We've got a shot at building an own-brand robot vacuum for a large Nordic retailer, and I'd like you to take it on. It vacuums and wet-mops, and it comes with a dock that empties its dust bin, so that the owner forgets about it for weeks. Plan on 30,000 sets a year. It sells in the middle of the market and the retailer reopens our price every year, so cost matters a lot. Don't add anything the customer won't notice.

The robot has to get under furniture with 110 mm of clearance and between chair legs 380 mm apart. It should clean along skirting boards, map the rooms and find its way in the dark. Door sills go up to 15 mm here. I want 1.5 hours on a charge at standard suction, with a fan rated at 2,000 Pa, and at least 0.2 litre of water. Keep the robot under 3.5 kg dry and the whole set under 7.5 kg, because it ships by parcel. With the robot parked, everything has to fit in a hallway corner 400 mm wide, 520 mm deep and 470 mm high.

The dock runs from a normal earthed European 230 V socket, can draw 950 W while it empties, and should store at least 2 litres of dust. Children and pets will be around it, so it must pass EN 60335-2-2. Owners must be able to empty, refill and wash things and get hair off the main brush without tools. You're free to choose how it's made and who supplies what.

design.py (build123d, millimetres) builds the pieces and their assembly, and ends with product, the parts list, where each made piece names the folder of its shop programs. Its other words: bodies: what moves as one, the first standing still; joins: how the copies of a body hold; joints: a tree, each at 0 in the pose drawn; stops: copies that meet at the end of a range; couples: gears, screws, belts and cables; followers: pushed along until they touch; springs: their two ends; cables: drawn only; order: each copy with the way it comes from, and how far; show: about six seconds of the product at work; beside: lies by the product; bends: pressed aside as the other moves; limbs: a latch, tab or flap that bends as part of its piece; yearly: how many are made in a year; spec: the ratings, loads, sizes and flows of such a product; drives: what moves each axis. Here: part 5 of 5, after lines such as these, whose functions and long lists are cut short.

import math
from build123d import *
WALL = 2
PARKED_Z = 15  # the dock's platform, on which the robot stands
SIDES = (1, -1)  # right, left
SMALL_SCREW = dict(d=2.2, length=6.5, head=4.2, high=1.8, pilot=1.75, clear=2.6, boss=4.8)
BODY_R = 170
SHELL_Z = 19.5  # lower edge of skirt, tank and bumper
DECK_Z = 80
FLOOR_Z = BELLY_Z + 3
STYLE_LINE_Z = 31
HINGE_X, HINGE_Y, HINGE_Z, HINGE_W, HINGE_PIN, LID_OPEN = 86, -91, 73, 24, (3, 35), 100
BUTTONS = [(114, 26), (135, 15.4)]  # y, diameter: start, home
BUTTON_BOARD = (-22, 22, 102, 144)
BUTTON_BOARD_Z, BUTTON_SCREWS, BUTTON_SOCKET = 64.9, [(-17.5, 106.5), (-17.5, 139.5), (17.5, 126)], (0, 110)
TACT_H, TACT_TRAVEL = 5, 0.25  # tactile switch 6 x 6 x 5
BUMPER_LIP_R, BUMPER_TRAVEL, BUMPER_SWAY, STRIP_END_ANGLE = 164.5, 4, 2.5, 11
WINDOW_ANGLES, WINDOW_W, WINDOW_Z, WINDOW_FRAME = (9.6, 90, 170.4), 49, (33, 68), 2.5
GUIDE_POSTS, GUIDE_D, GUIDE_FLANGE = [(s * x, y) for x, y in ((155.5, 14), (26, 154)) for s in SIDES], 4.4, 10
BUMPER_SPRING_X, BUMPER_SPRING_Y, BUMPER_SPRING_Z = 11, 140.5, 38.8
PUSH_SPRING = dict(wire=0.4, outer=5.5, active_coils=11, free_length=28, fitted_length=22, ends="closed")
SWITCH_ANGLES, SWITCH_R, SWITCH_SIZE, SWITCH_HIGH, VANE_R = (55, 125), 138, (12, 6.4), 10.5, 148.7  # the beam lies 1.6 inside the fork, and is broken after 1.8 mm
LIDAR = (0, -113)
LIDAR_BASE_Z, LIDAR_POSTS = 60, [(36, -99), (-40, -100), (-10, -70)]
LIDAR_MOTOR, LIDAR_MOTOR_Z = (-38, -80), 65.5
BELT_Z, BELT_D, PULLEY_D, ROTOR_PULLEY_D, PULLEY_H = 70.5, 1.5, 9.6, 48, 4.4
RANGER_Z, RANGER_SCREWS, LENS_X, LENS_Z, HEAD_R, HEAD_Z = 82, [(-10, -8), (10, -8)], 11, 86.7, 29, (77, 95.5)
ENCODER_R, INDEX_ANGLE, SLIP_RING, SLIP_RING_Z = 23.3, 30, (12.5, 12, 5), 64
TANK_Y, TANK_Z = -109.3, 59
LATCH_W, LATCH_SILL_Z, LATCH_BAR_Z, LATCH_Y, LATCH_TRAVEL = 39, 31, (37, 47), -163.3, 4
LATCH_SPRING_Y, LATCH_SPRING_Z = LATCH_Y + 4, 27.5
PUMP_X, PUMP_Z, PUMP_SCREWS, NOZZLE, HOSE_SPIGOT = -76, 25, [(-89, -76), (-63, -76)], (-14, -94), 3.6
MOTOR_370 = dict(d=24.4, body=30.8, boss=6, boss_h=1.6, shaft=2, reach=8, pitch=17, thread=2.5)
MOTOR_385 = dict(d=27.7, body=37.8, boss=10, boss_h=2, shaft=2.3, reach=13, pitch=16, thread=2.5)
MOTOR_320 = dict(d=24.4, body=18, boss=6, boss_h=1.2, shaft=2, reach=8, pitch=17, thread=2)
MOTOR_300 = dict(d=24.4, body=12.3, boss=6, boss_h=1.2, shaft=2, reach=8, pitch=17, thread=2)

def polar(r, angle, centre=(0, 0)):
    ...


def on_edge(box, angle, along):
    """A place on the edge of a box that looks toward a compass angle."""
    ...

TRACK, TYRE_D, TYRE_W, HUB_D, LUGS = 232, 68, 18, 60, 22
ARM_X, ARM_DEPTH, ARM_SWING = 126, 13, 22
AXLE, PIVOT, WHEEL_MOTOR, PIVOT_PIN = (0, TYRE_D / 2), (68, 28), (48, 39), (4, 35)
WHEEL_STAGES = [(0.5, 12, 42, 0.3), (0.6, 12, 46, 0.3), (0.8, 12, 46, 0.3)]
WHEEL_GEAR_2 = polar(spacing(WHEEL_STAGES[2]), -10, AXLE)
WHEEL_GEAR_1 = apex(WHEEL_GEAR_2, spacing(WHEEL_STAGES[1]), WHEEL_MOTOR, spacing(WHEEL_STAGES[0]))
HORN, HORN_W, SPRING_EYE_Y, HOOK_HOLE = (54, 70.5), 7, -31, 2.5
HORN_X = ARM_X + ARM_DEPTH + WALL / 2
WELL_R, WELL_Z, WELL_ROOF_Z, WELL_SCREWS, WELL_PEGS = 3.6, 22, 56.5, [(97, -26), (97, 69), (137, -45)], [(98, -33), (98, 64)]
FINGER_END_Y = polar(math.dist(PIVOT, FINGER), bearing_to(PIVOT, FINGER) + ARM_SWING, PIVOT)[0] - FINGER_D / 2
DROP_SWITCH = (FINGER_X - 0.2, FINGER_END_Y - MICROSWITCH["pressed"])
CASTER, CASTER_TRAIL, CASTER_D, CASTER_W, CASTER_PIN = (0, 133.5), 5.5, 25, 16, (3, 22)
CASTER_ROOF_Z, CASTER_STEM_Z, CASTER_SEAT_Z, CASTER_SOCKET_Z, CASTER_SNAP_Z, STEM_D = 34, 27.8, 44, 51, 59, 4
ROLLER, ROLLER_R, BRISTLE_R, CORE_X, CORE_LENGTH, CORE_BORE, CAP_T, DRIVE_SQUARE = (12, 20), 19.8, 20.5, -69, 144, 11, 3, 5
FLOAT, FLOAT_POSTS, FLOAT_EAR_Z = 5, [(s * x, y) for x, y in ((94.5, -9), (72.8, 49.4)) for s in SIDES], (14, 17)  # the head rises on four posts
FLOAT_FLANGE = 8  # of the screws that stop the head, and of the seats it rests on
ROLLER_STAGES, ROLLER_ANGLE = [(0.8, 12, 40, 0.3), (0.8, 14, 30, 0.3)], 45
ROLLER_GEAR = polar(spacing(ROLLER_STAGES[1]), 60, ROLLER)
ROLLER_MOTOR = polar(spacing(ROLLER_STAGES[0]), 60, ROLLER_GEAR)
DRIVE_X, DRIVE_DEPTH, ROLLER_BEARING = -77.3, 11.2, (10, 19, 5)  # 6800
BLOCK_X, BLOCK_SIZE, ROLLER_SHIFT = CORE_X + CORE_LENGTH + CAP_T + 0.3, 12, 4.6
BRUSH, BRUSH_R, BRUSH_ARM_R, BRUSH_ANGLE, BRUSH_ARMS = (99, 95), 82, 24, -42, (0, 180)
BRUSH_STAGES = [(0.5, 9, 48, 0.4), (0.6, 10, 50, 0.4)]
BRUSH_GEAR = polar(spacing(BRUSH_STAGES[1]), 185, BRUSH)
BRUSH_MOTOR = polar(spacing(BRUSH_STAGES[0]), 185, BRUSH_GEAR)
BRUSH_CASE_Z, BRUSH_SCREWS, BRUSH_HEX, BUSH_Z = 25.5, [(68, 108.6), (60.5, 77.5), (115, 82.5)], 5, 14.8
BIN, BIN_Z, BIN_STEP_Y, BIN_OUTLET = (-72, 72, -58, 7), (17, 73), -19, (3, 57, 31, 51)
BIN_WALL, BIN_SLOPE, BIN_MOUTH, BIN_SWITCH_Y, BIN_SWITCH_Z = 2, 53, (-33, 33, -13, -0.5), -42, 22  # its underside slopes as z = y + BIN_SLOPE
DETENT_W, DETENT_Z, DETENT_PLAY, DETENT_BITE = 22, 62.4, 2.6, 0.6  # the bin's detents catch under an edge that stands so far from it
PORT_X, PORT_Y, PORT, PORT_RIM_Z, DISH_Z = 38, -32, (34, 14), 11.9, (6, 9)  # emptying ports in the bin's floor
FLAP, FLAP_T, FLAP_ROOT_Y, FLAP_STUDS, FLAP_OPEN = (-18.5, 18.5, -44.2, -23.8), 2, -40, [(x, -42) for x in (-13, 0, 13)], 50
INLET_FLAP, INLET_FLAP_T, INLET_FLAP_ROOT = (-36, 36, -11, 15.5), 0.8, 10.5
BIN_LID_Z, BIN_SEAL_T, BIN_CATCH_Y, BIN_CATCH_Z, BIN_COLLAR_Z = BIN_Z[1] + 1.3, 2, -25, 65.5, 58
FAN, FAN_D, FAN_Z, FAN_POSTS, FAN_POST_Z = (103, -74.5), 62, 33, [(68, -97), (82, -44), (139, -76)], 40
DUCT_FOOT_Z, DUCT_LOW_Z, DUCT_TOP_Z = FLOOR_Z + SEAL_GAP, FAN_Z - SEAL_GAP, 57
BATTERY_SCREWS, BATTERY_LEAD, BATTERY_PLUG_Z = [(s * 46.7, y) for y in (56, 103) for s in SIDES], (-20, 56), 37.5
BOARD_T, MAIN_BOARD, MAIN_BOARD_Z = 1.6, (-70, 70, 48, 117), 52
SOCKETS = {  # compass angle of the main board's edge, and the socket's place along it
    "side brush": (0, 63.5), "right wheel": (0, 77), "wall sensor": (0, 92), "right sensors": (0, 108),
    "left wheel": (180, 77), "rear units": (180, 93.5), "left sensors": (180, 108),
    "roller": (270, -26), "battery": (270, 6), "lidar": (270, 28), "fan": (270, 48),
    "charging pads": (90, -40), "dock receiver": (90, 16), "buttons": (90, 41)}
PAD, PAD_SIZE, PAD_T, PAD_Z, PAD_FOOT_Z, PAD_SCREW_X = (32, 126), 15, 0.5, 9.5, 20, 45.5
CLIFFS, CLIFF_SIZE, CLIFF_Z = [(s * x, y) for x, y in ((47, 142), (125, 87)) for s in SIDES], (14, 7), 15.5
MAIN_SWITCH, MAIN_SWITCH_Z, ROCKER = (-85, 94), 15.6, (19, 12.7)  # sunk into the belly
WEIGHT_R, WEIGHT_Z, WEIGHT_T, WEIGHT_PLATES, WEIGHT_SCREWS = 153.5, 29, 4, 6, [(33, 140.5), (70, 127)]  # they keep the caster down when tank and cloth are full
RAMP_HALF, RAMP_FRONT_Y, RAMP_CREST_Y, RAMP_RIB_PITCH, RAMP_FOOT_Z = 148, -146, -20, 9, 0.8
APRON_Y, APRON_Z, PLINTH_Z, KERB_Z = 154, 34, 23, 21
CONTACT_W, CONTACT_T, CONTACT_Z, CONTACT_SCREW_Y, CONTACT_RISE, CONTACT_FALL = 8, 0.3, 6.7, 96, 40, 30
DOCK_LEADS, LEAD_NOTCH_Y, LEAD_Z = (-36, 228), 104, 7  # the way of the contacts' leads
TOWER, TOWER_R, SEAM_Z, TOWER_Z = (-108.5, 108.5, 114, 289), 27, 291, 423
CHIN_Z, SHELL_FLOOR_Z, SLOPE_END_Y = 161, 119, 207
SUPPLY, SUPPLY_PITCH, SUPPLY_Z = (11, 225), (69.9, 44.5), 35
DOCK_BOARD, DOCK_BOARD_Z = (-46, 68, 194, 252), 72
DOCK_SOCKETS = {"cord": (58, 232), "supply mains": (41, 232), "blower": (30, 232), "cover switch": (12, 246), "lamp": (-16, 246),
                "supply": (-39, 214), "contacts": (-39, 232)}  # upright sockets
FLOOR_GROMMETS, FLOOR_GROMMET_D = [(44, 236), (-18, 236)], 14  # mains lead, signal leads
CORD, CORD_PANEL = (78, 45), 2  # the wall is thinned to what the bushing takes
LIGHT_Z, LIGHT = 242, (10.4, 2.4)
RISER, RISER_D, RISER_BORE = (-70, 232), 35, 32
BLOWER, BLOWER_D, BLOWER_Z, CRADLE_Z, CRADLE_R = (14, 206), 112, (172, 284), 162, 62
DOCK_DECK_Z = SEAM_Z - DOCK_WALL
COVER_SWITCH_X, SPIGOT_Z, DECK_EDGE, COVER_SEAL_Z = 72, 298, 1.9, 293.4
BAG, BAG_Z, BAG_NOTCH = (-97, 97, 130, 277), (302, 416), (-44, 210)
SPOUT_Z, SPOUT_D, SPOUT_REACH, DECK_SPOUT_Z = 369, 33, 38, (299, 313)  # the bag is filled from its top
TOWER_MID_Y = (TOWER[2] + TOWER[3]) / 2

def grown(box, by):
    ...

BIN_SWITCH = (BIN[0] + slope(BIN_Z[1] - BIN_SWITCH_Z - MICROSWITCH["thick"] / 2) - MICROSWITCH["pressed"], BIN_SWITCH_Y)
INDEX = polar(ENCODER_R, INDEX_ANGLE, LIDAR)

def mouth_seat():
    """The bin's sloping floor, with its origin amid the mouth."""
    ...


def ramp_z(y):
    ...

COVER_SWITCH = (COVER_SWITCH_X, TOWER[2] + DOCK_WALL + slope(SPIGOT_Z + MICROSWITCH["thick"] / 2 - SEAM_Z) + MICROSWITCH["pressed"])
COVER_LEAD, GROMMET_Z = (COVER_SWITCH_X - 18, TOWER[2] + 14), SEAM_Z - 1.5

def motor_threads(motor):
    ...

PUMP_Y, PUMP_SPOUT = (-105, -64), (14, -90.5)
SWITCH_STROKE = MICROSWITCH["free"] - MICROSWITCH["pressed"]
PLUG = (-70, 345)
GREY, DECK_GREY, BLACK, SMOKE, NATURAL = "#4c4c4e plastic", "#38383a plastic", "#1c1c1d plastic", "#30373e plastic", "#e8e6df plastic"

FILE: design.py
MADE = {
    "ABS": {GREY: ["Dust cover", "Top cover", "Bumper", "Bumper strip"], "#424244 plastic": ["Ramp"], DECK_GREY: ["Lid", "Handle tray", "Mop plate"],
            BLACK: ["Duct cover", "Battery cover", "Wheel hub", "Roller housing", "Roller gear case", "Roller gear cover", "Roller core", "Drive cap", "Idle cap", "Roller guard",
                    "Lidar base", "Lidar rotor", "Lidar hood", "Fan duct", "Bin lid"], "clear": ["Bin"]},
    "ABS V0": {GREY: ["Pedestal", "Middle shell", "Vent cover"], BLACK: ["Dock deck", "Bag elbow"]},
    "PC-ABS": {DECK_GREY: ["Turret guard", "Rear panel"], BLACK: ["Chassis", "Right wheel housing", "Left wheel housing", "Right gear case", "Left gear case", "Right gear cover", "Left gear cover"]},
    "PC": {"#0c0c0d plastic": ["Dock window"], "#323436 plastic": ["Bumper window"], DECK_GREY: ["Start button", "Home button"], SMOKE: ["Tank", "Tank top"]},
    "acrylic": {"white plastic": ["Light guide"]},
    "PP V0": {BLACK: ["Blower cradle"]},
    "PVC": {GREY: ["Riser"]},
    "acetal (POM)": {NATURAL: ["Wheel pinion", "Wheel second gear", "Roller pinion", "Roller output gear", "Side brush pinion", "Side brush output gear", "Lidar pulley"],
                     BLACK: ["Caster fork", "Roller bearing block"], DECK_GREY: ["Tank latch"]},
    "PA6": {NATURAL: ["Wheel first gear", "Wheel output gear", "Roller first gear", "Side brush first gear"], BLACK: ["Caster roller", "Side brush gear cover", "Side brush hub"]},
    "TPE": {"#c8501e rubber": ["Roller blade"], "black rubber": ["Tyre"]},
    "rubber EPDM": {"black rubber": ["Lower rubber cup", "Upper rubber cup", "Guard lip", "Port seal", "Throat seal", "Port flap", "Inlet flap"], "#2c2c2d rubber": ["Side plug"]},
    "silicone": {"grey rubber": ["Cover seal", "Filler plug"]},
    "foam": {"black foam": ["Duct cover seal", "Bin port seal", "Bin seal", "Duct seal", "Duct floor seal", "Fan seal", "Battery pad", "Inlet filter"]},
    "felt": {"#7c7c7e fabric": ["Mop pad"]},
    "aluminium 5052-H32": {"grey anodised aluminium": ["Turret disc"]},
    "brass C260": {"nickel": ["Charging pad"]},
    "phosphor bronze": {"nickel": ["Dock contact"]},
    "mild steel S235": {"zinc steel": ["Counterweight"]},
    "cold-heading steel C10C": {"zinc steel": ["Caster stem"]},
    "spring steel": {"steel": ["Wheel spring"]},
    "stainless steel 304": {"stainless steel": ["Push spring"]},
    "FR4": {"green circuit board": ["Main board", "Button board", "Dock board"]},
}
pieces = {name: {"folder": name.lower().replace(" ", "_"), "material": material, "finish": finish} for material, looks in MADE.items() for finish, names in looks.items() for name in names}
pieces["Dock contact"]["flexible"] = True

STANDARD = {
    "TAPPING 2.9x9.5": ["Pedestal screw", "Supply screw", "Dock board screw", "Shell screw", "Cradle screw", "Deck screw", "Top cover screw", "Main board screw", "Battery cover screw",
                        "Wheel housing screw", "Hub screw", "Roller gear case screw", "Lidar base screw", "Duct screw", "Fan screw", "Pump screw"],
    "TAPPING 2.2x6.5": ["Contact screw", "Panel screw", "Button board screw", "Sensor screw", "Turret screw", "Bumper screw", "Pad screw", "Gear cover screw", "Roller gear cover screw",
                        "Side brush cover screw", "Side brush screw", "Ranging module screw", "Duct cover screw", "Vent cover screw"],
    "TAPPING 3.5x32": ["Counterweight screw"], "MAGNET 6x3": ["Lid magnet", "Mop magnet"], "SWITCH rocker": ["Main switch"],
    "ISO7045 M2.5x5": ["Wheel motor screw", "Roller motor screw"], "ISO7045 M2x4": ["Side brush motor screw", "Lidar motor screw"],  # set with thread lock
    "ISO2338 2x14": ["Wheel gear pin", "Roller gear pin", "Side brush gear pin"], "ISO2338 3x35": ["Hinge pin"],  # all shut in at both ends
    "BEARING 688": ["Wheel bearing inner ring", "Wheel bearing outer ring"], "BEARING 6800": ["Roller bearing inner ring", "Roller bearing outer ring"],
    "BEARING 6804": ["Lidar bearing inner ring", "Lidar bearing outer ring"], "FOOT 10x3": ["Foot"], "LED 3": ["Status lamp"],
    "ORING 35x2": ["Riser seal"],
}
pieces |= {name: {"bought": standard} for standard, names in STANDARD.items() for name in names}


def bought(what, *parts, **more):
    """A unit as sold; each part is (name, material, finish, grams), and the first takes the further entries."""
    for name, material, finish, grams in parts:
        pieces[name] = {"bought": what, "material": material, "finish": finish, "grams": grams, **more}
        more = {}


def bought_motor(name, what, motor, grams):
    shaft = round(0.0062 * motor["shaft"] ** 2 * (motor["body"] + motor["reach"]), 1)
    bought(what, (name, "steel", "zinc steel", grams - shaft), (name + " shaft", "steel", "steel", shaft), threads=motor_threads(motor))


bought_motor("Wheel motor", "brushed DC motor 370, 12 V, 6000 rpm, 8 W, with suppression capacitors and Hall encoder", MOTOR_370, 56)
bought_motor("Roller motor", "brushed DC motor 385, 12 V, 9500 rpm, 12 W, with suppression capacitors", MOTOR_385, 75)
bought_motor("Side brush motor", "brushed DC motor 320, 12 V, 5000 rpm, 1.5 W, with suppression capacitors", MOTOR_320, 29)
bought_motor("Lidar motor", "brushed DC motor 300, 5 V, 3500 rpm, 0.3 W, with suppression capacitors", MOTOR_300, 22)
bought("brushless suction fan motor 14.4 V 25 W, 20000 rpm, 2 kPa, with driver and speed output", ("Fan housing", "PBT", "black plastic", 105), ("Fan impeller", "PBT", "black plastic", 30))
bought("through-flow vacuum motor 230 V 900 W, 33000 rpm, class II, with two ball bearings and thermal cut-out",
       ("Blower stator", "steel", "zinc steel", 700), ("Blower rotor", "steel", "steel", 300))
bought("diaphragm water pump 5 V 0.5 W with inlet seal", ("Water pump", "POM", "black plastic", 20))
bought("lithium-ion battery 14.4 V 3.2 Ah, four 18650 cells, with protection board and thermistor", ("Battery", "cells in shrink wrap", "blue plastic", 205))
bought("laser triangulation ranging module 5 V 1 W, class 1, 8 m", ("Laser ranging module", "PC", "black plastic", 14))
bought("capsule slip ring 12.5 mm, 4 ways", ("Slip ring stator", "PC", "black plastic", 4), ("Slip ring rotor", "PC", "black plastic", 1))
bought("slotted optical encoder sensor 3.3 V, 3 mm gap", ("Lidar encoder", "PC", "black plastic", 0.4))
bought("slotted optical switch 3.3 V, 3.2 mm gap", ("Bumper switch", "PC", "black plastic", 1))
bought("infrared reflective cliff sensor 3.3 V", ("Cliff sensor", "PC", "black plastic", 1.2))
bought("infrared sensor 3.3 V, emitter and 38 kHz receiver", ("Infrared sensor", "PC", "black plastic", 1.2))
bought("long-stroke snap-action microswitch, 0.1 A, pin plunger with 2.1 mm of travel", ("Microswitch", "PBT", "black plastic", 0.5), ("Microswitch plunger", "PBT", "red plastic", 0.01))
bought("SMD tact switch 6 x 6, 5 high, 1.6 N", ("Tactile switch", "PA6", "black plastic", 0.25), ("Tactile switch plunger", "POM", "grey plastic", 0.03))
bought("film-cone speaker 28 mm, 8 ohm, 1 W", ("Speaker", "steel", "zinc steel", 5.5))
bought("class II switching power supply board 230 V to 24 V, 30 W", ("Power supply", "circuit board", "green circuit board", 68))
bought("snap-in cord grommet with strain relief for a 6 mm cord", ("Cord bushing", "PA6", "black plastic", 1.6))
bought("moulded mains plug CEE 7/17 on 2 m of H05VV-F 2 x 0.75 mm2", ("Mains plug", "PVC", "black plastic", 140))
bought("membrane grommet for a 5 mm hole and a 1.5 mm panel", ("Lead grommet", "rubber EPDM", "black rubber", 0.2))
bought("slit membrane grommet for a 14 mm hole and a 3 mm panel", ("Floor grommet", "rubber EPDM", "black rubber", 1.2))
bought("duckbill valve 2.5 mm, opens at 3 kPa", ("Tank valve", "silicone", "grey rubber", 0.05))
bought("knurled steel pin 3 x 22", ("Caster pin", "steel", "steel", 1.2))
bought("knurled steel pin 3 x 22", ("Roller pin", "steel", "steel", 1.2))
bought("knurled steel pin 4 x 35", ("Pivot pin", "steel", "steel", 3.4))
bought("flanged sintered bush 6 x 10 x 6, flange 14 x 2", ("Side brush bush", "sintered bronze", "bronze", 3))
bought("round drive belt 1.5 mm, endless, 190 long", ("Lidar belt", "polyurethane", "black rubber", 0.4), flexible=True)
bought("nylon bristle strip with T backing", ("Bristle strip", "nylon bristles", "grey plastic", 3), flexible=True)
bought("nylon bristle tuft, 68 long", ("Side brush tuft", "nylon bristles", "black plastic", 0.3), flexible=True)
bought("pleated H11 air filter 138 x 47 x 10 with a foam edge", ("Bin filter", "filter paper", "white", 12))
bought("pleated H11 air filter 96 x 64 x 10 with a foam edge", ("Exhaust filter", "filter paper", "white", 12))
bought("nonwoven dust bag 2.5 l, with a self-closing flap in its collar", ("Dust bag", "nonwoven fabric", "white fabric", 28))
bought("hook-and-loop tape 20 wide, adhesive hook and sew-on loop", ("Hook-and-loop tape", "nylon fabric", "black fabric", 0.8))
for name, flange, grams in (("Guide screw", GUIDE_FLANGE, 0.56), ("Roller housing screw", FLOAT_FLANGE, 0.45)):
    bought(f"flange-head tapping screw 2.2 x 6.5, flange {flange}", (name, "steel", "zinc steel", grams),
           threads=[{"male": True, "d": SMALL_SCREW["d"], "pitch": -1, "from": [0, 0, 0], "to": [0, 0, -SMALL_SCREW["length"]]}])


def many(name, count):
    return [f"{name}-{k + 1}" for k in range(count)]


def first(*names):
    return [f"{name}-1" for name in names]


def handed(side, name, pairs=1):
    """The copies on the right (1) or left (2) of a piece that is fitted in pairs."""
    return [f"{name}-{2 * k + side}" for k in range(pairs)]


def point(x, y, z):
    """A point of the parked robot."""
    return [x, y, PARKED_Z + z]


def put(copies, way=None, travel=40):
    """way: where it comes from, or the moves from its place outward."""
    copies = [copies] if isinstance(copies, str) else copies
    if way is None:
        return {"put": copies}
    return {"put": copies, "path": way} if isinstance(way[0], list) else {"put": copies, "from": list(way), "travel": travel}


def group(name, *steps):
    return {"group": name, "steps": list(steps)}


def hinge(name, on, at, axis, moves=None, **more):
    return {"name": name, "type": "hinge", "on": on, "moves": moves or name, "at": list(at), "axis": list(axis), **more}


def slide(name, on, at, axis, low, high, moves=None, **more):
    return {"name": name, "type": "slide", "on": on, "moves": moves or name, "at": list(at), "axis": list(axis), "range": [low, high], **more}


def train(joint_names, gears, stages):
    """The couples of a gear train, listed from the motor to the output."""
    return [{"follows": joint_names[k], "drive": joint_names[k + 1], "ratio": -stage[2] / stage[1], "between": gears[k:k + 2]} for k, stage in enumerate(stages)]


ABOVE, BELOW, RIGHT, LEFT, AHEAD, BEHIND = (0, 0, 1), (0, 0, -1), (1, 0, 0), (-1, 0, 0), (0, 1, 0), (0, -1, 0)
OFF_DOCK, BACK_OFF = 330, 90

bodies = {
    "dock": [],
    "robot": [*first("Chassis", "Top cover", "Rear panel", "Button board", "Turret guard", "Turret disc", "Speaker", "Main board", "Battery", "Battery pad", "Battery cover",
                     "Right wheel housing", "Left wheel housing", "Main switch", "Lid magnet", "Caster stem", "Side brush bush", "Side brush gear pin", "Side brush gear cover", "Side brush motor",
                     "Lidar base", "Lidar motor", "Lidar belt", "Lidar bearing inner ring", "Slip ring stator", "Lidar encoder", "Fan duct", "Duct seal", "Duct floor seal", "Fan seal", "Fan housing", "Water pump"),
              *(copy for name, count in {"Top cover screw": 8, "Panel screw": 6, "Button board screw": 3, "Tactile switch": 2, "Infrared sensor": 2, "Sensor screw": 2, "Turret screw": 3,
                                         "Guide screw": 4, "Push spring": 2, "Bumper switch": 2, "Cliff sensor": 4, "Microswitch": 3, "Charging pad": 2, "Pad screw": 2, "Main board screw": 4,
                                         "Battery cover screw": 4, "Wheel housing screw": 6, "Pivot pin": 2, "Wheel spring": 2, "Roller housing screw": 4, "Bin port seal": 2,
                                         "Counterweight": 2 * WEIGHT_PLATES, "Counterweight screw": 4, "Side brush cover screw": 3, "Side brush motor screw": 2, "Lidar base screw": 3,
                                         "Lidar motor screw": 2, "Duct screw": 2, "Fan screw": 3, "Pump screw": 2}.items() for copy in many(name, count))],
    "roller head": [*first("Roller housing", "Throat seal", "Roller gear case", "Roller gear cover", "Roller motor", "Roller gear pin", "Roller bearing outer ring", "Roller bearing block",
                           "Roller guard", "Guard lip"), *many("Roller gear case screw", 2), *many("Roller gear cover screw", 3), *many("Roller motor screw", 2)],
    "lid": ["Lid-1", "Lid magnet-2", *many("Hinge pin", 2)],
    "start button": ["Start button-1", "Tactile switch plunger-1"],
    "home button": ["Home button-1", "Tactile switch plunger-2"],
    "bumper": [*first("Bumper", "Bumper strip"), *many("Bumper window", 3), *many("Bumper screw", 6)],
    "caster swivel": first("Caster fork", "Caster pin"),
    "caster roll": first("Caster roller"),
    "roller": [*first("Roller output gear", "Roller bearing inner ring", "Roller core", "Drive cap", "Idle cap", "Roller pin"), *many("Roller blade", 2), *many("Bristle strip", 2)],
    "roller first gear": first("Roller first gear"),
    "roller rotor": first("Roller motor shaft", "Roller pinion"),
    "side brush": [*first("Side brush output gear", "Side brush hub", "Side brush screw"), *many("Side brush tuft", 2)],
    "side brush first gear": first("Side brush first gear"),
    "side brush rotor": first("Side brush motor shaft", "Side brush pinion"),
    "lidar head": [*first("Lidar rotor", "Lidar bearing outer ring", "Slip ring rotor", "Laser ranging module", "Lidar hood"), *many("Ranging module screw", 2)],
    "lidar rotor": first("Lidar motor shaft", "Lidar pulley"),
    "fan": first("Fan impeller"),
    "bin": [*first("Bin", "Bin lid", "Bin seal", "Bin filter", "Inlet flap"), *many("Port flap", 2)],
    "bin switch": ["Microswitch plunger-3"],
    "tank": [*first("Tank", "Tank top", "Tank valve", "Filler plug", "Mop plate", "Mop pad"), "Push spring-3", *many("Mop magnet", 8), *many("Hook-and-loop tape", 3)],
    "tank latch": first("Tank latch"),
    "blower": first("Blower rotor"),
    "dust cover": first("Dust cover", "Handle tray"),
    "cover switch": ["Microswitch plunger-4"],
}


def joined(how, *pairs):
    """Each pair is a copy and the copy or copies that it is joined to."""
    return [[a, b, how] for a, others in pairs for b in ([others] if isinstance(others, str) else others)]


joins = [
    *joined("weld", ("Dust cover-1", "Handle tray-1"), ("Tank-1", "Tank top-1")),  # ultrasonic
    *joined("glue", ("Ramp-1", [*many("Port seal", 2), "Riser-1", *many("Foot", 6)]), ("Duct cover-1", "Duct cover seal-1"), ("Pedestal-1", first("Dock window", "Side plug")),
            ("Light guide-1", first("Middle shell", "Status lamp")), ("Turret guard-1", "Turret disc-1"),
            ("Dock deck-1", ["Microswitch-4", "Bag elbow-1"]), ("Bin lid-1", "Bin seal-1"), ("Bin-1", "Inlet flap-1"), ("Top cover-1", "Lid magnet-1"), ("Lid-1", "Lid magnet-2"),
            ("Tank-1", many("Mop magnet", 4)), ("Mop plate-1", many("Mop magnet", 8)[4:]), ("Chassis-1", many("Bin port seal", 2)),
            ("Lidar base-1", first("Slip ring stator", "Lidar bearing inner ring", "Lidar encoder")), ("Lidar rotor-1", first("Slip ring rotor", "Lidar hood", "Lidar bearing outer ring")),
            ("Bumper-1", many("Bumper window", 3)), ("Chassis-1", [*first("Battery pad", "Speaker", "Duct floor seal"), "Microswitch-3", *many("Cliff sensor", 4), *many("Bumper switch", 2)]),
            ("Roller housing-1", "Throat seal-1"), ("Fan duct-1", first("Duct seal", "Fan seal")),
            ("Roller core-1", first("Drive cap", "Idle cap")), ("Roller guard-1", "Guard lip-1"), ("Side brush hub-1", many("Side brush tuft", 2)), ("Mop plate-1", many("Hook-and-loop tape", 3))),
    *joined("press", ("Lower rubber cup-1", "Blower stator-1"), ("Dock deck-1", first("Cover seal", "Riser seal", "Inlet filter")), ("Middle shell-1", "Riser seal-2"), ("Bag elbow-1", "Dust bag-1"),
            ("Lid-1", many("Hinge pin", 2)), ("Chassis-1", first("Side brush bush", "Side brush gear pin", "Main switch")),
            ("Caster fork-1", "Caster pin-1"), ("Roller gear case-1", first("Roller gear pin", "Roller bearing outer ring")),
            ("Roller output gear-1", "Roller bearing inner ring-1"), ("Roller pinion-1", "Roller motor shaft-1"), ("Idle cap-1", "Roller pin-1"), ("Side brush pinion-1", "Side brush motor shaft-1"),
            ("Lidar pulley-1", "Lidar motor shaft-1"), ("Tank-1", "Tank valve-1"), ("Tank top-1", "Filler plug-1")),
    *joined("snap", ("Cord bushing-1", "Pedestal-1"), ("Roller guard-1", "Roller housing-1"), ("Chassis-1", "Caster stem-1"), ("Bin lid-1", "Bin-1"), ("Lead grommet-1", "Dock deck-1"),
            ("Bin-1", many("Port flap", 2)), ("Middle shell-1", many("Floor grommet", 2))),
    *joined("magnet", *zip(many("Mop magnet", 4), many("Mop magnet", 8)[4:])),
    *joined("overmould", *zip(many("Tyre", 2), many("Wheel hub", 2))),
    *joined("solder", ("Button board-1", many("Tactile switch", 2))),
    *joined("sew", ("Mop pad-1", many("Hook-and-loop tape", 3))),
]

DETENT_BEND, INLET_FLAP_OPEN = 3.4, 55
BIN_FREE = {"lid": LID_OPEN, "rear detent": DETENT_BEND, "front detent": DETENT_BEND}


def limb(name, of, box, heights, at, axis, bend):
    return {"name": name, "of": of, "box": [[box[0], box[2], heights[0]], [box[1], box[3], heights[1]]], "at": list(at), "axis": list(axis), "range": [0, bend]}


limbs = [
    *(limb(f"{name} detent", "Bin lid-1", (-DETENT_W, DETENT_W, *sorted((y + way * 0.6, y + way * 4))), (DETENT_Z - 4, BIN_LID_Z - 0.1), point(0, y + way * 1.6, BIN_LID_Z), (-way, 0, 0), DETENT_BEND)
      for name, y, way in zip(("rear", "front"), BIN[2:], (-1, 1))),
    *(limb(f"{side} port flap", copy, (FLAP[0] - 1, FLAP[1] + 1, FLAP_ROOT_Y, FLAP[3] + 1), (BIN_Z[0] - 3, BIN_Z[0] + 1), point(s * PORT_X, FLAP_ROOT_Y, BIN_Z[0] - FLAP_T), LEFT, FLAP_OPEN)
      for s, side, copy in zip(SIDES, ("right", "left"), many("Port flap", 2))),
    limb("inlet flap", "Inlet flap-1", (*grown(INLET_FLAP, 1)[:3], INLET_FLAP_ROOT), (-1, 2), point(*mouth_seat().from_local_coords((0, INLET_FLAP_ROOT, INLET_FLAP_T))), LEFT, INLET_FLAP_OPEN),
]

joints = [
    slide("travel", "dock", point(0, 0, 0), BEHIND, 0, OFF_DOCK, "robot", loose=True),  # the robot only stands on the dock; it rolls down the ramp and steers freely
    hinge("lid", "robot", point(0, HINGE_Y, HINGE_Z), RIGHT, range=[0, LID_OPEN], holds_by="hand"),
    *(slide(f"{name} button", "robot", point(0, y, DECK_Z), BELOW, 0, TACT_TRAVEL) for name, (y, _) in zip(("start", "home"), BUTTONS)),
    slide("bumper", "robot", point(0, BODY_R, STYLE_LINE_Z), BEHIND, 0, BUMPER_TRAVEL),  # it also sways to either side in its guides
    hinge("caster swivel", "robot", point(*CASTER, CASTER_ROOF_Z), ABOVE),
    hinge("caster roll", "caster swivel", point(0, CASTER[1] - CASTER_TRAIL, CASTER_D / 2), LEFT),
    slide("roller head", "robot", point(0, *ROLLER), ABOVE, 0, FLOAT, holds_by="load"),  # its weight lays it on the floor, and the floor lifts it
    *(hinge(name, "roller head", point(DRIVE_X, *at), LEFT) for name, at in (("roller", ROLLER), ("roller first gear", ROLLER_GEAR), ("roller rotor", ROLLER_MOTOR))),
    *(hinge(name, "robot", point(*at, BRUSH_CASE_Z), ABOVE) for name, at in (("side brush", BRUSH), ("side brush first gear", BRUSH_GEAR), ("side brush rotor", BRUSH_MOTOR))),
    hinge("lidar head", "robot", point(*LIDAR, BELT_Z), ABOVE),
    hinge("lidar rotor", "robot", point(*LIDAR_MOTOR, BELT_Z), ABOVE),
    hinge("fan", "robot", point(*FAN, FAN_Z), BELOW),
    slide("bin", "robot", point(0, BIN_STEP_Y, BIN_Z[1]), ABOVE, 0, 70, comes_out=True, after=BIN_FREE, holds_by=["Bin lid-1", "Top cover-1"]),
    slide("bin switch", "robot", point(*BIN_SWITCH, BIN_SWITCH_Z), RIGHT, 0, SWITCH_STROKE, after={**BIN_FREE, "bin": 70}),
    slide("tank", "robot", point(0, TANK_Y, SHELL_Z), BEHIND, 0, 70, comes_out=True, after={"tank latch": LATCH_TRAVEL}, holds_by=["Tank latch-1", "Top cover-1"]),
    slide("tank latch", "tank", point(0, LATCH_Y, LATCH_BAR_Z[1]), BELOW, 0, LATCH_TRAVEL),
    hinge("blower", "dock", (*BLOWER, BLOWER_Z[0]), BELOW),
    slide("dust cover", "dock", (0, TOWER_MID_Y, TOWER_Z), ABOVE, 0, 130, loose=True),
    slide("cover switch", "dock", (*COVER_SWITCH, SPIGOT_Z), BEHIND, 0, SWITCH_STROKE, after={"dust cover": 130}),
]
stops = [
    {"joint": "lid", "at": 0, "between": ["Lid-1", "Top cover-1"]},
    {"joint": "lid", "at": LID_OPEN, "between": ["Lid-1", "Rear panel-1"]},
    {"joint": "bumper", "at": 0, "between": ["Bumper strip-1", "Chassis-1"]},
    {"joint": "bumper", "at": BUMPER_TRAVEL, "between": ["Bumper strip-1", "Chassis-1"]},
    {"joint": "roller head", "at": 0, "between": ["Roller housing-1", "Chassis-1"]},
    {"joint": "roller head", "at": FLOAT, "between": ["Roller housing-1", "Roller housing screw-1"]},
    {"joint": "tank latch", "at": 0, "between": ["Tank latch-1", "Tank top-1"]},
    {"joint": "tank latch", "at": LATCH_TRAVEL, "between": ["Tank latch-1", "Tank-1"]},
]
couples = [
    *train(["roller rotor", "roller first gear", "roller"], first("Roller pinion", "Roller first gear", "Roller output gear"), ROLLER_STAGES),
    *train(["side brush rotor", "side brush first gear", "side brush"], first("Side brush pinion", "Side brush first gear", "Side brush output gear"), BRUSH_STAGES),
    {"follows": "lidar rotor", "drive": "lidar head", "between": ["Lidar pulley-1", "Lidar rotor-1"], "belt": "Lidar belt-1"},
]
springs = [
    *({"copy": f"Push spring-{k}", "from": ["robot", point(s * BUMPER_SPRING_X, BUMPER_SPRING_Y, BUMPER_SPRING_Z)],
       "to": ["bumper", point(s * BUMPER_SPRING_X, BUMPER_SPRING_Y + PUSH_SPRING["fitted_length"], BUMPER_SPRING_Z)]} for k, s in enumerate(SIDES, 1)),
    {"copy": "Push spring-3", "from": ["tank", point(0, LATCH_SPRING_Y, LATCH_SPRING_Z)], "to": ["tank latch", point(0, LATCH_SPRING_Y, LATCH_SPRING_Z + PUSH_SPRING["fitted_length"])]},
]
drives = [
    {"joint": "roller", "by": first("Roller motor", "Roller motor shaft"), "rated": 0.045, "peak": 0.15, "speed": 7200},  # its driver limits the peak
    {"joint": "side brush", "by": first("Side brush motor", "Side brush motor shaft"), "rated": 0.025, "peak": 0.14, "speed": 1020},
    {"joint": "lidar head", "by": first("Lidar motor", "Lidar motor shaft"), "rated": 0.002, "peak": 0.008, "speed": 1980},
    {"joint": "fan", "by": first("Fan housing", "Fan impeller"), "rated": 0.009, "peak": 0.02, "speed": 120000},
    {"joint": "blower", "by": first("Blower stator", "Blower rotor"), "rated": 0.16, "peak": 0.5, "speed": 198000},
]
wheel_modules, followers = [], []

for k, (s, side) in enumerate(zip(SIDES, ("right", "left")), 1):
    case, cover, housing = (f"{side.title()} {name}-1" for name in ("gear case", "gear cover", "wheel housing"))
    motor, shaft, inner_ring, outer_ring, wheel_hub, wheel_tyre, switch, plunger, pivot, spring = (f"{name}-{k}" for name in (
        "Wheel motor", "Wheel motor shaft", "Wheel bearing inner ring", "Wheel bearing outer ring", "Wheel hub", "Tyre", "Microswitch", "Microswitch plunger", "Pivot pin", "Wheel spring"))
    gears = [f"Wheel {name}-{k}" for name in ("pinion", "first gear", "second gear", "output gear")]
    shafts = [f"{side} wheel rotor", f"{side} first gear", f"{side} second gear", f"{side} wheel"]
    arm, pins, outside, inside = f"{side} arm", handed(k, "Wheel gear pin", 2), (s, 0, 0), (-s, 0, 0)
    bodies |= {arm: [case, cover, motor, outer_ring, *pins, *handed(k, "Wheel motor screw", 2), *handed(k, "Gear cover screw", 3)], shafts[0]: [shaft, gears[0]], shafts[1]: [gears[1]],
               shafts[2]: [gears[2]], shafts[3]: [gears[3], inner_ring, wheel_hub, wheel_tyre, f"Hub screw-{k}"], f"{side} drop switch": [plunger]}
    joins += joined("press", (case, [outer_ring, *pins]), (gears[0], shaft), (gears[3], inner_ring), (housing, pivot)) + joined("glue", (housing, switch))
    joints += [hinge(arm, "robot", point(s * ARM_X, *PIVOT), RIGHT, range=[0, ARM_SWING], lifted=True),
               *(hinge(name, arm, point(s * ARM_X, *at), LEFT) for name, at in zip(shafts, (WHEEL_MOTOR, WHEEL_GEAR_1, WHEEL_GEAR_2, AXLE))),
               slide(f"{side} drop switch", "robot", point(s * DROP_SWITCH[0], FINGER_END_Y, WELL_ROOF_Z + 5), BEHIND, 0, SWITCH_STROKE + 0.3)]
    followers += [{"joint": f"{side} drop switch", "between": [plunger, cover], "toward": -1}]
    stops += [{"joint": arm, "at": 0, "between": [case, housing]}, {"joint": arm, "at": ARM_SWING, "between": [cover, housing]}]
    couples += train(shafts, gears, WHEEL_STAGES)
    springs += [{"copy": spring, "from": ["robot", point(s * HORN_X, SPRING_EYE_Y + HOOK_HOLE / 2, HORN[1])], "to": [arm, point(s * HORN_X, HORN[0] - HOOK_HOLE / 2, HORN[1])]}]
    drives += [{"joint": shafts[3], "by": [motor, shaft], "rated": 0.16, "peak": 0.95, "speed": 540}]
    wheel_modules += [
        group(f"{side} wheel", put(wheel_hub), {"put": [wheel_tyre], "in_place": "poured"}),
        group(arm, put(case), put([inner_ring, outer_ring], inside), put([motor, shaft], inside), put(handed(k, "Wheel motor screw", 2), outside), put(pins, outside),
              *(put(gears[n], outside) for n in (0, 1, 3, 2)), put(cover, outside), put(handed(k, "Gear cover screw", 3), outside), put(f"@{side} wheel", inside), put(f"Hub screw-{k}", inside)),
        group(f"{side} wheel module", put(housing), put(f"@{arm}", BELOW, 70), put(pivot, inside), put([switch, plunger], ABOVE), put(spring, ABOVE))]

order = [
    put("Ramp-1"), put(many("Dock contact", 2), [[0, 0, -3], [0, -6, -30]]), put(many("Contact screw", 2), BELOW),
    group("duct cover", put("Duct cover-1"), put("Duct cover seal-1", ABOVE)), put("@duct cover", BELOW), put(many("Duct cover screw", 10), BELOW), put(many("Foot", 6), BELOW), put(many("Port seal", 2), ABOVE),
    put("Pedestal-1", ABOVE, 120), put(many("Pedestal screw", 3), ABOVE, 120), put("Dock window-1", BEHIND), put("Side plug-1", RIGHT), put("Cord bushing-1", AHEAD), put("Mains plug-1", ABOVE),
    put("Power supply-1", ABOVE, 120), put(many("Supply screw", 4), ABOVE, 120), put("Dock board-1", ABOVE, 80), put(many("Dock board screw", 4), ABOVE, 80),
    group("status light", put("Light guide-1"), put("Status lamp-1", AHEAD)),
    group("middle tier",  # its three leads hang out of the floor, and are plugged into the dock board before it is set down
          put("Middle shell-1"), put(many("Floor grommet", 2), BELOW), put("Riser seal-2", ABOVE, 180), put("@status light", [[0, 10, 0], [0, 0, 70]]),
          put("Exhaust filter-1", AHEAD), put("Vent cover-1", AHEAD), put(many("Vent cover screw", 2), AHEAD), put("Blower cradle-1", ABOVE, 140), put(many("Cradle screw", 3), ABOVE, 140),
          put("Lower rubber cup-1", ABOVE, 140), put(first("Blower stator", "Blower rotor"), ABOVE, 130), put("Upper rubber cup-1", ABOVE)),
    put("@middle tier", ABOVE, 60), put(many("Shell screw", 4), ABOVE, 190), put("Riser-1", ABOVE, 280),
    group("deck", put("Dock deck-1"), put("Lead grommet-1", ABOVE), put("Riser seal-1", BELOW), put("Bag elbow-1", ABOVE)), put("@deck", ABOVE), put(many("Deck screw", 4), ABOVE), put("Cover seal-1", ABOVE, 110),
    put(["Microswitch-4", "Microswitch plunger-4"], ABOVE), put("Inlet filter-1", ABOVE), put("Dust bag-1", [[16, 0, 0], [0, 0, 100]]),
    group("dust cover", put("Dust cover-1"), put("Handle tray-1", BELOW, 140)), put("@dust cover", ABOVE, 130),

    *wheel_modules,
    group("caster", put("Caster fork-1"), put("Caster stem-1", BELOW), put("Caster roller-1", BELOW), put("Caster pin-1", RIGHT)),
    group("roller drive", put("Roller gear case-1"), put(first("Roller bearing inner ring", "Roller bearing outer ring"), LEFT), put(first("Roller motor", "Roller motor shaft"), RIGHT),
          put(many("Roller motor screw", 2), LEFT), *(put(copy, LEFT) for copy in first("Roller gear pin", "Roller pinion", "Roller output gear", "Roller first gear", "Roller gear cover")),
          put(many("Roller gear cover screw", 3), LEFT)),
    group("roller head", put("Roller housing-1"), put("Throat seal-1", ABOVE), put("@roller drive", LEFT, 70), put(many("Roller gear case screw", 2), ABOVE, 60)),
    group("roller", put("Roller core-1"), put([*many("Roller blade", 2), *many("Bristle strip", 2)], RIGHT, 150), put("Drive cap-1", LEFT),
          *(put(copy, RIGHT) for copy in first("Idle cap", "Roller pin", "Roller bearing block"))),
    group("roller guard", put("Roller guard-1"), put("Guard lip-1", BELOW)),
    group("side brush drive", put("Side brush gear cover-1"), put(first("Side brush motor", "Side brush motor shaft"), ABOVE), put(many("Side brush motor screw", 2), BELOW), put("Side brush pinion-1", BELOW)),
    group("side brush", put("Side brush hub-1"), put(many("Side brush tuft", 2), ABOVE)),
    group("lidar", put("Lidar base-1"), put(first("Lidar motor", "Lidar motor shaft"), BELOW), put(many("Lidar motor screw", 2), ABOVE), put("Lidar pulley-1", ABOVE), put("Lidar encoder-1", ABOVE),
          put(first("Slip ring stator", "Slip ring rotor"), ABOVE), put(first("Lidar bearing inner ring", "Lidar bearing outer ring"), ABOVE), put("Lidar rotor-1", ABOVE),
          {"put": ["Lidar belt-1"], "in_place": "wound"},  # endless: it is stretched over the pulleys
          put("Laser ranging module-1", ABOVE), put(many("Ranging module screw", 2), ABOVE), put("Lidar hood-1", ABOVE)),
    group("bumper", put("Bumper-1"), *(put(f"Bumper window-{k}", [[*polar(-2.5, a, (0, -0.4)), 0], [0, -8, 0], [*polar(-20, a), 0]]) for k, a in enumerate(WINDOW_ANGLES, 1)), put("Bumper strip-1", BELOW), put(many("Bumper screw", 6), BELOW)),
    group("bin lid", put("Bin lid-1"), put("Bin seal-1", BELOW)),
    group("bin", put("Bin-1"), put(many("Port flap", 2), BELOW), put("Inlet flap-1", ABOVE), put("Bin filter-1", ABOVE, 60), put("@bin lid", ABOVE)),
    group("tank", put("Tank-1"), put("Tank valve-1", [[0, -8, 0], [0, 0, 50]]), put("Push spring-3", ABOVE, 50), put("Tank latch-1", ABOVE, 50), put("Tank top-1", ABOVE), put("Filler plug-1", ABOVE),
          put(many("Mop magnet", 4), BELOW)),
    group("mop", put("Mop plate-1"), put(many("Mop magnet", 8)[4:], ABOVE), put(many("Hook-and-loop tape", 3), BELOW), put("Mop pad-1", BELOW)),
    group("button board", put("Button board-1"), put([*many("Tactile switch", 2), *many("Tactile switch plunger", 2)], ABOVE)),
    group("lid", put("Lid-1"), put(many("Hinge pin", 2), RIGHT, 30), put("Lid magnet-2", BELOW)),
    group("top cover", put("Top cover-1"), put("Turret guard-1", BELOW, 90), put(many("Turret screw", 3), ABOVE), put("Turret disc-1", ABOVE), put(first("Start button", "Home button"), BELOW, 70),
          put("@button board", BELOW, 60), put(many("Button board screw", 3), BELOW, 60), put(many("Infrared sensor", 2), BELOW, 60), put(many("Sensor screw", 2), BELOW, 60),
          put("Lid magnet-1", ABOVE), put("@lid", ABOVE), put("Rear panel-1", ABOVE), put(many("Panel screw", 6), BELOW, 60)),
    group("robot", put("Chassis-1"), put([*many("Cliff sensor", 4), *many("Bumper switch", 2), *many("Charging pad", 2), *first("Speaker", "Side brush bush", "Side brush gear pin", "Water pump")], ABOVE, 60),
          put(["Microswitch-3", "Microswitch plunger-3"], ABOVE, 60), put([*many("Pad screw", 2), *many("Pump screw", 2)], ABOVE, 60),
          put("@caster", BELOW, 50), put("Main switch-1", BELOW), put(many("Bin port seal", 2), ABOVE, 70), put("@roller head", ABOVE, 70), put(many("Roller housing screw", 4), ABOVE, 60),
          put("@right wheel module", ABOVE, 80), put("@left wheel module", ABOVE, 80), put(many("Wheel housing screw", 6), ABOVE, 70),
          put("Side brush output gear-1", ABOVE, 70), put("Side brush first gear-1", ABOVE, 70), put("@side brush drive", ABOVE, 70), put(many("Side brush cover screw", 3), ABOVE, 70),
          put("Duct floor seal-1", ABOVE, 70), put("Fan duct-1", ABOVE, 70), put(many("Duct screw", 2), ABOVE, 60), put(first("Duct seal", "Fan seal"), ABOVE, 60), put(first("Fan housing", "Fan impeller"), ABOVE, 60), put(many("Fan screw", 3), ABOVE, 60),
          put("@lidar", ABOVE), put(many("Lidar base screw", 3), ABOVE, 50), put("Main board-1", ABOVE, 50), put(many("Main board screw", 4), ABOVE, 50),
          put("@bumper", ABOVE, 80), put(many("Guide screw", 4), ABOVE, 80), put(many("Push spring", 2), ABOVE, 60),
          *(put([f"Counterweight-{2 * k + side}" for side in (1, 2)], ABOVE) for k in range(WEIGHT_PLATES)), put(many("Counterweight screw", 4), ABOVE, 50),
          put("@bin", ABOVE, 90), put("@tank", BEHIND, 70), put("@top cover", ABOVE, 90), put(many("Top cover screw", 8), BELOW, 80),
          put("Battery pad-1", BELOW, 50), put("Battery-1", BELOW, 50), put("Battery cover-1", BELOW), put(many("Battery cover screw", 4), BELOW),
          put("@roller", [[ROLLER_SHIFT, 0, 0], [0, 0, -50]]), put("@roller guard", BELOW), put("@side brush", BELOW), put("Side brush screw-1", BELOW), put("@mop", BELOW)),
    put("@robot", [[0, 0, 8], [0, -360, 0]]),
]


def cable(d, finishes, *stations, body="robot", row=AHEAD, pitch=None):
    """A lead's cores, side by side; they leave an upright socket along its row of pins, a pitch apart.
    A station is x, y, z, then the way in which the lead runs there and the body that holds it, where these need saying."""
    places, cores = [Vector(station[:3]) for station in stations], [{"d": d, "finish": f"{colour} rubber" if colour != "clear" else colour, "through": []} for colour in finishes]
    ways = [(Vector(station[3]) if len(station) > 3 else (places[k] - places[k - 1]).normalized() + (places[k + 1] - places[k]).normalized()).normalized() for k, station in enumerate(stations)]
    side = Vector(row) if abs(ways[0].Z) > 0.9 else ways[0].cross(Vector(ABOVE)).normalized()
    for at, before, way, station in zip(places, ways[:1] + ways, ways, stations):
        side -= (before + way) * (side.dot(way) / (1 + before.dot(way)))  # the cores don't twist
        holder = station[4] if len(station) > 4 else body
        for k, core in enumerate(cores):
            spot = at + side * ((pitch if pitch and station is stations[0] else d) * (k - (len(cores) - 1) / 2))
            core["through"].append([holder, [round(v, 2) for v in (tuple(spot) if holder == "dock" else point(*spot))], [round(v, 3) for v in way]])
    return cores


def socket(name, aside=0, high=2.6, deep=0):
    """The mouth of a socket on the main board, or a place so deep in it."""
    angle, along = SOCKETS[name]
    return (*on_edge(grown(MAIN_BOARD, -deep), angle, along + aside), MAIN_BOARD_Z + BOARD_T + high, (*polar(1, angle), 0))


def dock_socket(name, high=8, way=ABOVE, aside=0):
    x, y = DOCK_SOCKETS[name]
    return x, y + aside, DOCK_BOARD_Z + BOARD_T + high, way


def dock_cable(d, finishes, *stations, **socket_pins):
    return cable(d, finishes, *stations, body="dock", **socket_pins)


def through_floor(aside):
    x, y = FLOOR_GROMMETS[1]
    return [(x + aside, y, z, ABOVE) for z in (SHELL_FLOOR_Z - 3, SHELL_FLOOR_Z + 6)]


POWER, SIGNAL, MAINS = ("red", "black"), ("white", "black"), ("brown", "blue")

# Rails
#   230 V, 4.1 A: plug, cord, 6.3 A fuse on the dock board; from there to the 24 V supply and, by a 16 A relay, to the blower
#   24 V, 1.25 A: supply to the dock board (relay coil by way of the cover switch; 3.3 V for controller, beacons and lamp), switched to the contacts
#   14.4 V, 5 A fuse: battery with protection and thermistor, by way of the main switch; charged from the pads by an LT3652HV, at 1 A to 16.7 V
#   5 V, 2 A (AP63205): navigation computer, lidar motor, pump, amplifier;  3.3 V, 0.8 A (AMS1117): controller, Wi-Fi, gyroscope
#   asleep, the controller switches off the 5 V of ranging module and navigation computer, and the 3.3 V of the sensors
# Loads and inputs, each with the cable from its socket
#   wheel motors and Hall encoders: a DRV8870 each, 2.2 A; the drop switches share their sockets and stop the wheels
#   roller motor: DRV8870, 2.2 A, current read for jams;  side brush, lidar motor and pump: an AO3400A each, with a diode
#   fan: 14.4 V 1.8 A, with its own driver, speed set and read;  ranging module: serial to the navigation computer, by the slip ring;  lidar encoder: input
#   cliff sensors: converter inputs;  bumper and bin switches, wall sensor, dock receiver and buttons: inputs;  speaker: PAM8302
#   either button stops all drives; the dock's cover switch breaks the coil of the blower's relay
# Each lead ends in a keyed plug, and the cord is 2 m long; plugs and a unit's signal wires beside its two cores aren't drawn
leads = [
    cable(1.8, POWER[1:], socket("battery", 3.96, 4.4, 7), (10, 41, 57.6, (0, -1, -0.1)), (-5, 25, 53, (-1, 0, -0.3)), (-22, 43, 48, (0, 1, -0.1)), (BATTERY_LEAD[0] + 1.5, BATTERY_LEAD[1], BATTERY_PLUG_Z, BELOW)),
    cable(1.8, POWER[:1], socket("battery", -3.96, 4.4, 7), (2, 43, 57.6, (0, -1, -0.1)), (-5, 33, 53, (-1, 0, -0.5)), (-12, 46, 47.5, AHEAD), (-22, 78, 46), (-68, 94, 45, LEFT), (MAIN_SWITCH[0] + 3.5, MAIN_SWITCH[1], MAIN_SWITCH_Z + 17.1, BELOW)),
    cable(1.8, POWER[:1], (MAIN_SWITCH[0] - 3.5, MAIN_SWITCH[1], MAIN_SWITCH_Z + 17.1, ABOVE), (-81, 87, 43), (-73, 81, 33, BELOW), (-64, 75, 22), (-55, 69, 33, ABOVE),  # with slack to draw the battery out
          (-37, 61, 47.5, (0.92, -0.4, 0)), (BATTERY_LEAD[0] - 1.5, BATTERY_LEAD[1], BATTERY_PLUG_Z, BELOW)),
    cable(1.4, POWER, socket("roller"), (-22, 36, 58, (0.3, -1, 0)), (-23, 24, 60, (-0.6, -0.8, 0)), (-34.5, 21.8, 58.7, LEFT, "roller head")),
    cable(1.4, POWER, socket("fan"), (58, 28, 58), (78, 16, 60), (94, -2, 60), (97.5, -30, 58), (FAN[0], FAN[1] + 18, 54.6, BEHIND)),
    cable(1, SIGNAL, socket("lidar"), (42, 25, 59), (68, 15.5, 62), (78.4, 2, 62, BEHIND), (78.4, -54, 62, BEHIND), (66, -67.5, 62), (32, -72, 60), (14.4, -82.5, 59.4), (5.2, -102, 59.3, (-0.42, -0.9, 0)),
          (1.6, -109.6, SLIP_RING_Z, (-0.2, -0.43, 0.9))),
    cable(0.9, SIGNAL, socket("lidar", 4.5), (44, 27, 56.6), (68, 15.9, 59), (78.4, 2, 59, BEHIND), (78.4, -55, 59, BEHIND), (65, -70, 59), (36, -83, 58.4), (25, -95, 55.6, (-0.6, -0.8, 0)), (*INDEX, LIDAR_BASE_Z, (-0.3, -0.4, 0.85))),
    cable(1, POWER, socket("lidar", -6), (38, 23, 62), (68, 15.1, 65), (78.4, 2, 65, BEHIND), (78.4, -53, 65, BEHIND), (65, -65, 65, LEFT), (14, -64.4, 60), (-10, -63.6, 56.4), (-22, -65, 53), (-32, -73.1, 51.7, (-0.7, -0.7, 0))),
    cable(0.6, SIGNAL, (*LIDAR, HEAD_Z[0] + WALL, ABOVE), (*LIDAR, RANGER_Z, ABOVE), body="lidar head"),
    cable(1, POWER, socket("side brush"), (76.6, 68, 52.4, (0, 0.8, -0.6)), (72, 76, 47.6), (67.9, 82.2, 47, (-0.5, 0.85, 0))),
    cable(1, SIGNAL, socket("wall sensor"), (100, 91, 63), (130, 80, 67), (146, 63, 67.5), (151.6, 45, 62), (150.8, 31.6, 59, (0.1, -1, 0))),
    cable(1, SIGNAL, socket("dock receiver"), (13, 134, 58.5), (0, 141, 58.5, LEFT), (-38, 138, 60, LEFT), (-43.5, 143.5, 60, AHEAD), (-38, 149, 60, RIGHT), (-6, 155, 59, RIGHT)),  # with slack to lift the top cover
    cable(1, SIGNAL, socket("buttons"), (41, 123.6, 62.5, ABOVE), (43, 114, 68.7, (0.3, -0.95, 0)), (50, 84, 68.7, BEHIND), (41, 75, 68.7, LEFT), (32, 84, 68.7, AHEAD), (31, 101, 68.7, AHEAD),
          (*on_edge(BUTTON_BOARD, *BUTTON_SOCKET), BUTTON_BOARD_Z + BOARD_T + 2.2, LEFT)),  # with slack to lift the top cover
    cable(1.4, POWER[:1], socket("charging pads", 2), (-32, 127, 56.6, RIGHT), (10, 123, 55, RIGHT), (20, 120.5, 44, BELOW), (20, 120.5, 31, BELOW), (29, 120.5, 23, RIGHT), (41, 121, PAD_FOOT_Z + PAD_T + 0.7, RIGHT)),
    cable(1.4, POWER[1:], socket("charging pads", -2), (-34, 130, 56.6, RIGHT), (-23, 129, 55, (0.8, -0.3, -0.5)), (-19.5, 120.5, 42, BELOW), (-20, 120.5, 31, BELOW), (-29, 120.5, 23, LEFT),
          (-41, 121, PAD_FOOT_Z + PAD_T + 0.7, LEFT)),
    cable(1, POWER, socket("rear units", -4), (-88, 87, 62), (-96.4, 72, 69), (-96.4, 36, 66), (-96.4, -4, 57), (-96.4, -34, 47), (-86, -58, 42), (-78, -68, 32.5, (0.1, -0.1, -1))),
    cable(0.9, SIGNAL, socket("rear units"), (-89, 90.4, 62), (-98.6, 73, 69), (-98.6, 36, 66), (-98.8, -4, 55), (-99.4, -40, 39), (-104.5, -64, 17.1, (-0.1, -0.2, -1))),
    cable(0.9, SIGNAL, socket("rear units", 4), (-90, 93.8, 62), (-100.8, 74, 69), (-100.8, 36, 66), (-100.6, 0, 51), (-97, -26, 32), (-81.7, BIN_SWITCH_Y, 24.9, RIGHT)),
    cable(5, ["clear"], (PUMP_X + PUMP_SPOUT[0], PUMP_SPOUT[1], PUMP_Z, RIGHT), (-46, -90.5, 30, (0.85, 0, 0.55)), (-30, -92, 35, (1, -0.15, 0)), (*NOZZLE, FLOOR_Z + 6, BELOW)),  # silicone hose 3 x 5; it goes 5 mm over each spigot
    dock_cable(6, ["black"], (PLUG[0] + 46, PLUG[1], 18.25, RIGHT), (16, 335, 6), (52, 313, 27), (CORD[0], 279, CORD[1], BEHIND), (CORD[0], 250, CORD[1], BEHIND), (89, 215, 72, (0.2, -0.3, 1)),
               (91, 212.8, 90, ABOVE), (74.5, 222.4, 108.6, (-0.86, 0.5, 0)), dock_socket("cord", 15, BELOW)),
    dock_cable(2.2, MAINS, dock_socket("supply mains", 15), (48, 220, 103), (68, 208, 96), (76, 210, 72), (62, 220, 60), (45.6, SUPPLY[1], SUPPLY_Z + 11, (-0.3, 0, -1)), pitch=3.96),
    dock_cable(2.2, MAINS, dock_socket("blower", 15), (22, 228, 102), (2, 216, 104), (8, 200, 104), (28, 208, 107), (40, 226, 108), (*FLOOR_GROMMETS[0], SHELL_FLOOR_Z - 2, ABOVE),  # with 120 mm of slack
               (*FLOOR_GROMMETS[0], SHELL_FLOOR_Z + 6, ABOVE), (36.3, 241.6, CRADLE_Z, ABOVE), (33, 236.5, 186, (-0.2, -0.3, 1)), pitch=3.96),
    dock_cable(1.4, POWER, dock_socket("supply"), (-47.5, 211, 90.5, (-0.94, -0.33, 0)), (-56, 208, 80, BELOW), (-44, 214, 60), (-23.6, SUPPLY[1], SUPPLY_Z + 11, (0.3, 0, -1)), pitch=2.5),

    dock_cable(0.9, SIGNAL, dock_socket("lamp"), (-22, 242, 96), (-40, 218, 102), (-28, 202, 104), (-20, 222, 108), *through_floor(-1), (-38, 218, 140), (-48, 186, 154), (-28, 140, 196), (-8, 140, 234),
               (0, 129.4, LIGHT_Z, BEHIND), row=RIGHT, pitch=1.5),
    dock_cable(0.9, SIGNAL, dock_socket("cover switch"), (18, 250, 96), (44, 256, 102), (24, 261, 107), (-6, 246, 108), *through_floor(1), (6, 226, 136), (60, 222, 140), (78, 196, 148), (70, 146, 190),
               (*COVER_LEAD, DOCK_DECK_Z - 12, ABOVE), (*COVER_LEAD, SEAM_Z + 3, ABOVE), (COVER_SWITCH_X - 5.1, COVER_SWITCH[1] + 4, 300.9, RIGHT), row=RIGHT, pitch=2),
]
for k, (s, side) in enumerate(zip(SIDES, ("right", "left"))):
    leads += [
        cable(1.4, POWER, socket(f"{side} wheel", -1), (s * 85, 77.6, 57), (s * 93.6, 70, 59.5), (s * 94, 57, 61.4, BEHIND), (s * 94.1, WHEEL_MOTOR[0], 50.3, BELOW, f"{side} arm")),
        cable(0.9, SIGNAL, socket(f"{side} wheel", 5), (s * 98, 82, 58), (s * 116, 66, 63), (s * 118, 44, 67), (s * 124, 33, 69), (s * DROP_SWITCH[0], DROP_SWITCH[1] - 3.5, 62, BELOW)),
        cable(0.9, SIGNAL, socket(f"{side} sensors", -2.5), (s * 82, 104, 56), (s * 104, 96, 50), (s * 121, 89, 38), (*CLIFFS[2 + k], CLIFF_Z + 9, BELOW)),
        cable(0.9, SIGNAL, socket(f"{side} sensors"), (s * 77.5, 111, 48), (s * 79.4, 114, 36), (*polar(SWITCH_R + 1.5, SWITCH_ANGLES[k]), SHELL_Z + (WALL + SWITCH_SIZE[0]) / 2, BELOW)),
        cable(0.9, SIGNAL, socket(f"{side} sensors", 2.5), (s * 78, 118, 57, AHEAD), (s * 68, 136, 58), (s * 54, 144, 56.5), (s * 49, 147.8, 49, BELOW), (s * 49, 147.8, 33, BELOW),
              (s * 47.9, 144.6, CLIFF_Z + 9, (s * -0.15, -0.45, -0.88))),
        dock_cable(1.4, [POWER[k]], dock_socket("contacts", aside=1.25 * s), (-44.5, 232 + s, 87, LEFT), (-50, 232 + s, 81, BELOW), (-44 + s, 230 + s, 46), (DOCK_LEADS[0] + s, DOCK_LEADS[1], PLINTH_Z, BELOW),
                   (DOCK_LEADS[0] + s, 219, LEAD_Z, BEHIND), (DOCK_LEADS[0] + 2.5 * s + 12, 150, LEAD_Z), *([(-11, 116, LEAD_Z), (0, LEAD_NOTCH_Y, LEAD_Z, RIGHT)] if s > 0 else [(-16, 104, LEAD_Z)]),
                   (s * (PAD[0] - CONTACT_W / 2), CONTACT_SCREW_Y - 7, CONTACT_Z, (s, 0, 0)))]
cables = [core for lead in leads for core in lead]


def driven(back):
    """The robot so far back from its place; its sprung wheels follow the ramp."""
    drop = math.degrees(math.asin((PARKED_Z - min(ramp_z(-back), PARKED_Z)) / PIVOT[0]))
    turn = math.degrees(-2 * back / TYRE_D)
    return {"travel": back, "right wheel": round(turn, 1), "left wheel": round(turn, 1), "right arm": round(0.9 * drop, 1), "left arm": round(0.9 * drop, 1),
            "caster roll": round(turn * TYRE_D / CASTER_D, 1)}


EMPTYING = {"inlet flap": INLET_FLAP_OPEN, "right port flap": FLAP_OPEN, "left port flap": FLAP_OPEN}
show = [
    {"move": {**driven(-RAMP_CREST_Y + 5), "lidar head": 180, "roller head": FLOAT}, "seconds": 0.4, "steady": True},
    {"move": {**driven(BACK_OFF), "lidar head": 720, "roller head": 0, "inlet flap": INLET_FLAP_OPEN}, "seconds": 1.1, "steady": True},
    {"move": {"lidar head": 1800, "roller": 1440, "side brush": 720, "fan": 2880}, "seconds": 2, "steady": True},
    {"move": {**driven(-RAMP_CREST_Y + 5), "lidar head": 2340, "roller head": FLOAT, "inlet flap": 0}, "seconds": 1.1, "steady": True},
    {"move": {**driven(0), "lidar head": 2520, "roller head": 0}, "seconds": 0.4, "steady": True},
    {"move": {"blower": 2880, "roller": 720, **EMPTYING}, "light": True, "seconds": 1, "steady": True},
]

product = {
    "name": "Robot vacuum and mop with self-empty dock",
    "yearly": 30000,
    "pieces": pieces, "bodies": bodies, "joins": joins, "joints": joints, "limbs": limbs, "stops": stops, "couples": couples, "followers": followers, "springs": springs, "drives": drives,
    "bends": [*([tuft, other] for tuft in many("Side brush tuft", 2) for other in first("Ramp", "Port seal", "Roller guard", "Dock contact", "Tyre")),  # the roller's bristles and the cover seal's lip give way too
              *([seal, other] for seal in many("Port seal", 2) for other in [*first("Chassis", "Roller guard", "Guard lip"), *many("Roller blade", 2), *many("Bristle strip", 2)]),
              ["Throat seal-1", "Bin-1"], *([f"Dock contact-{k}", f"Charging pad-{k}"] for k in (1, 2))],
    "beside": ["Mains plug-1"],
    "cables": cables, "order": order, "show": show,
    "spec": {"size": [2 * BODY_R, None, TOWER_Z], "grams": 6300, "volts": 230, "watts": 935, "run_hours": 1.5,  # at standard suction; the mass is an estimate: robot 3.0 kg, dock 3.3 kg
             "flows": [{"of": "air", "bar": 0.03, "in": point(0, -3, 36), "out": point(*FAN, DUCT_LOW_Z - 1), "open": {"inlet flap": INLET_FLAP_OPEN}},  # from the roller through bin and filter to the fan
                       {"of": "air", "bar": 0.2, "in": point(0, -3, 36), "out": [BAG_NOTCH[0], RISER[1], SPOUT_Z], "open": EMPTYING, "bore": 8}]},  # through the bin and its ports, and up the riser into the bag
}
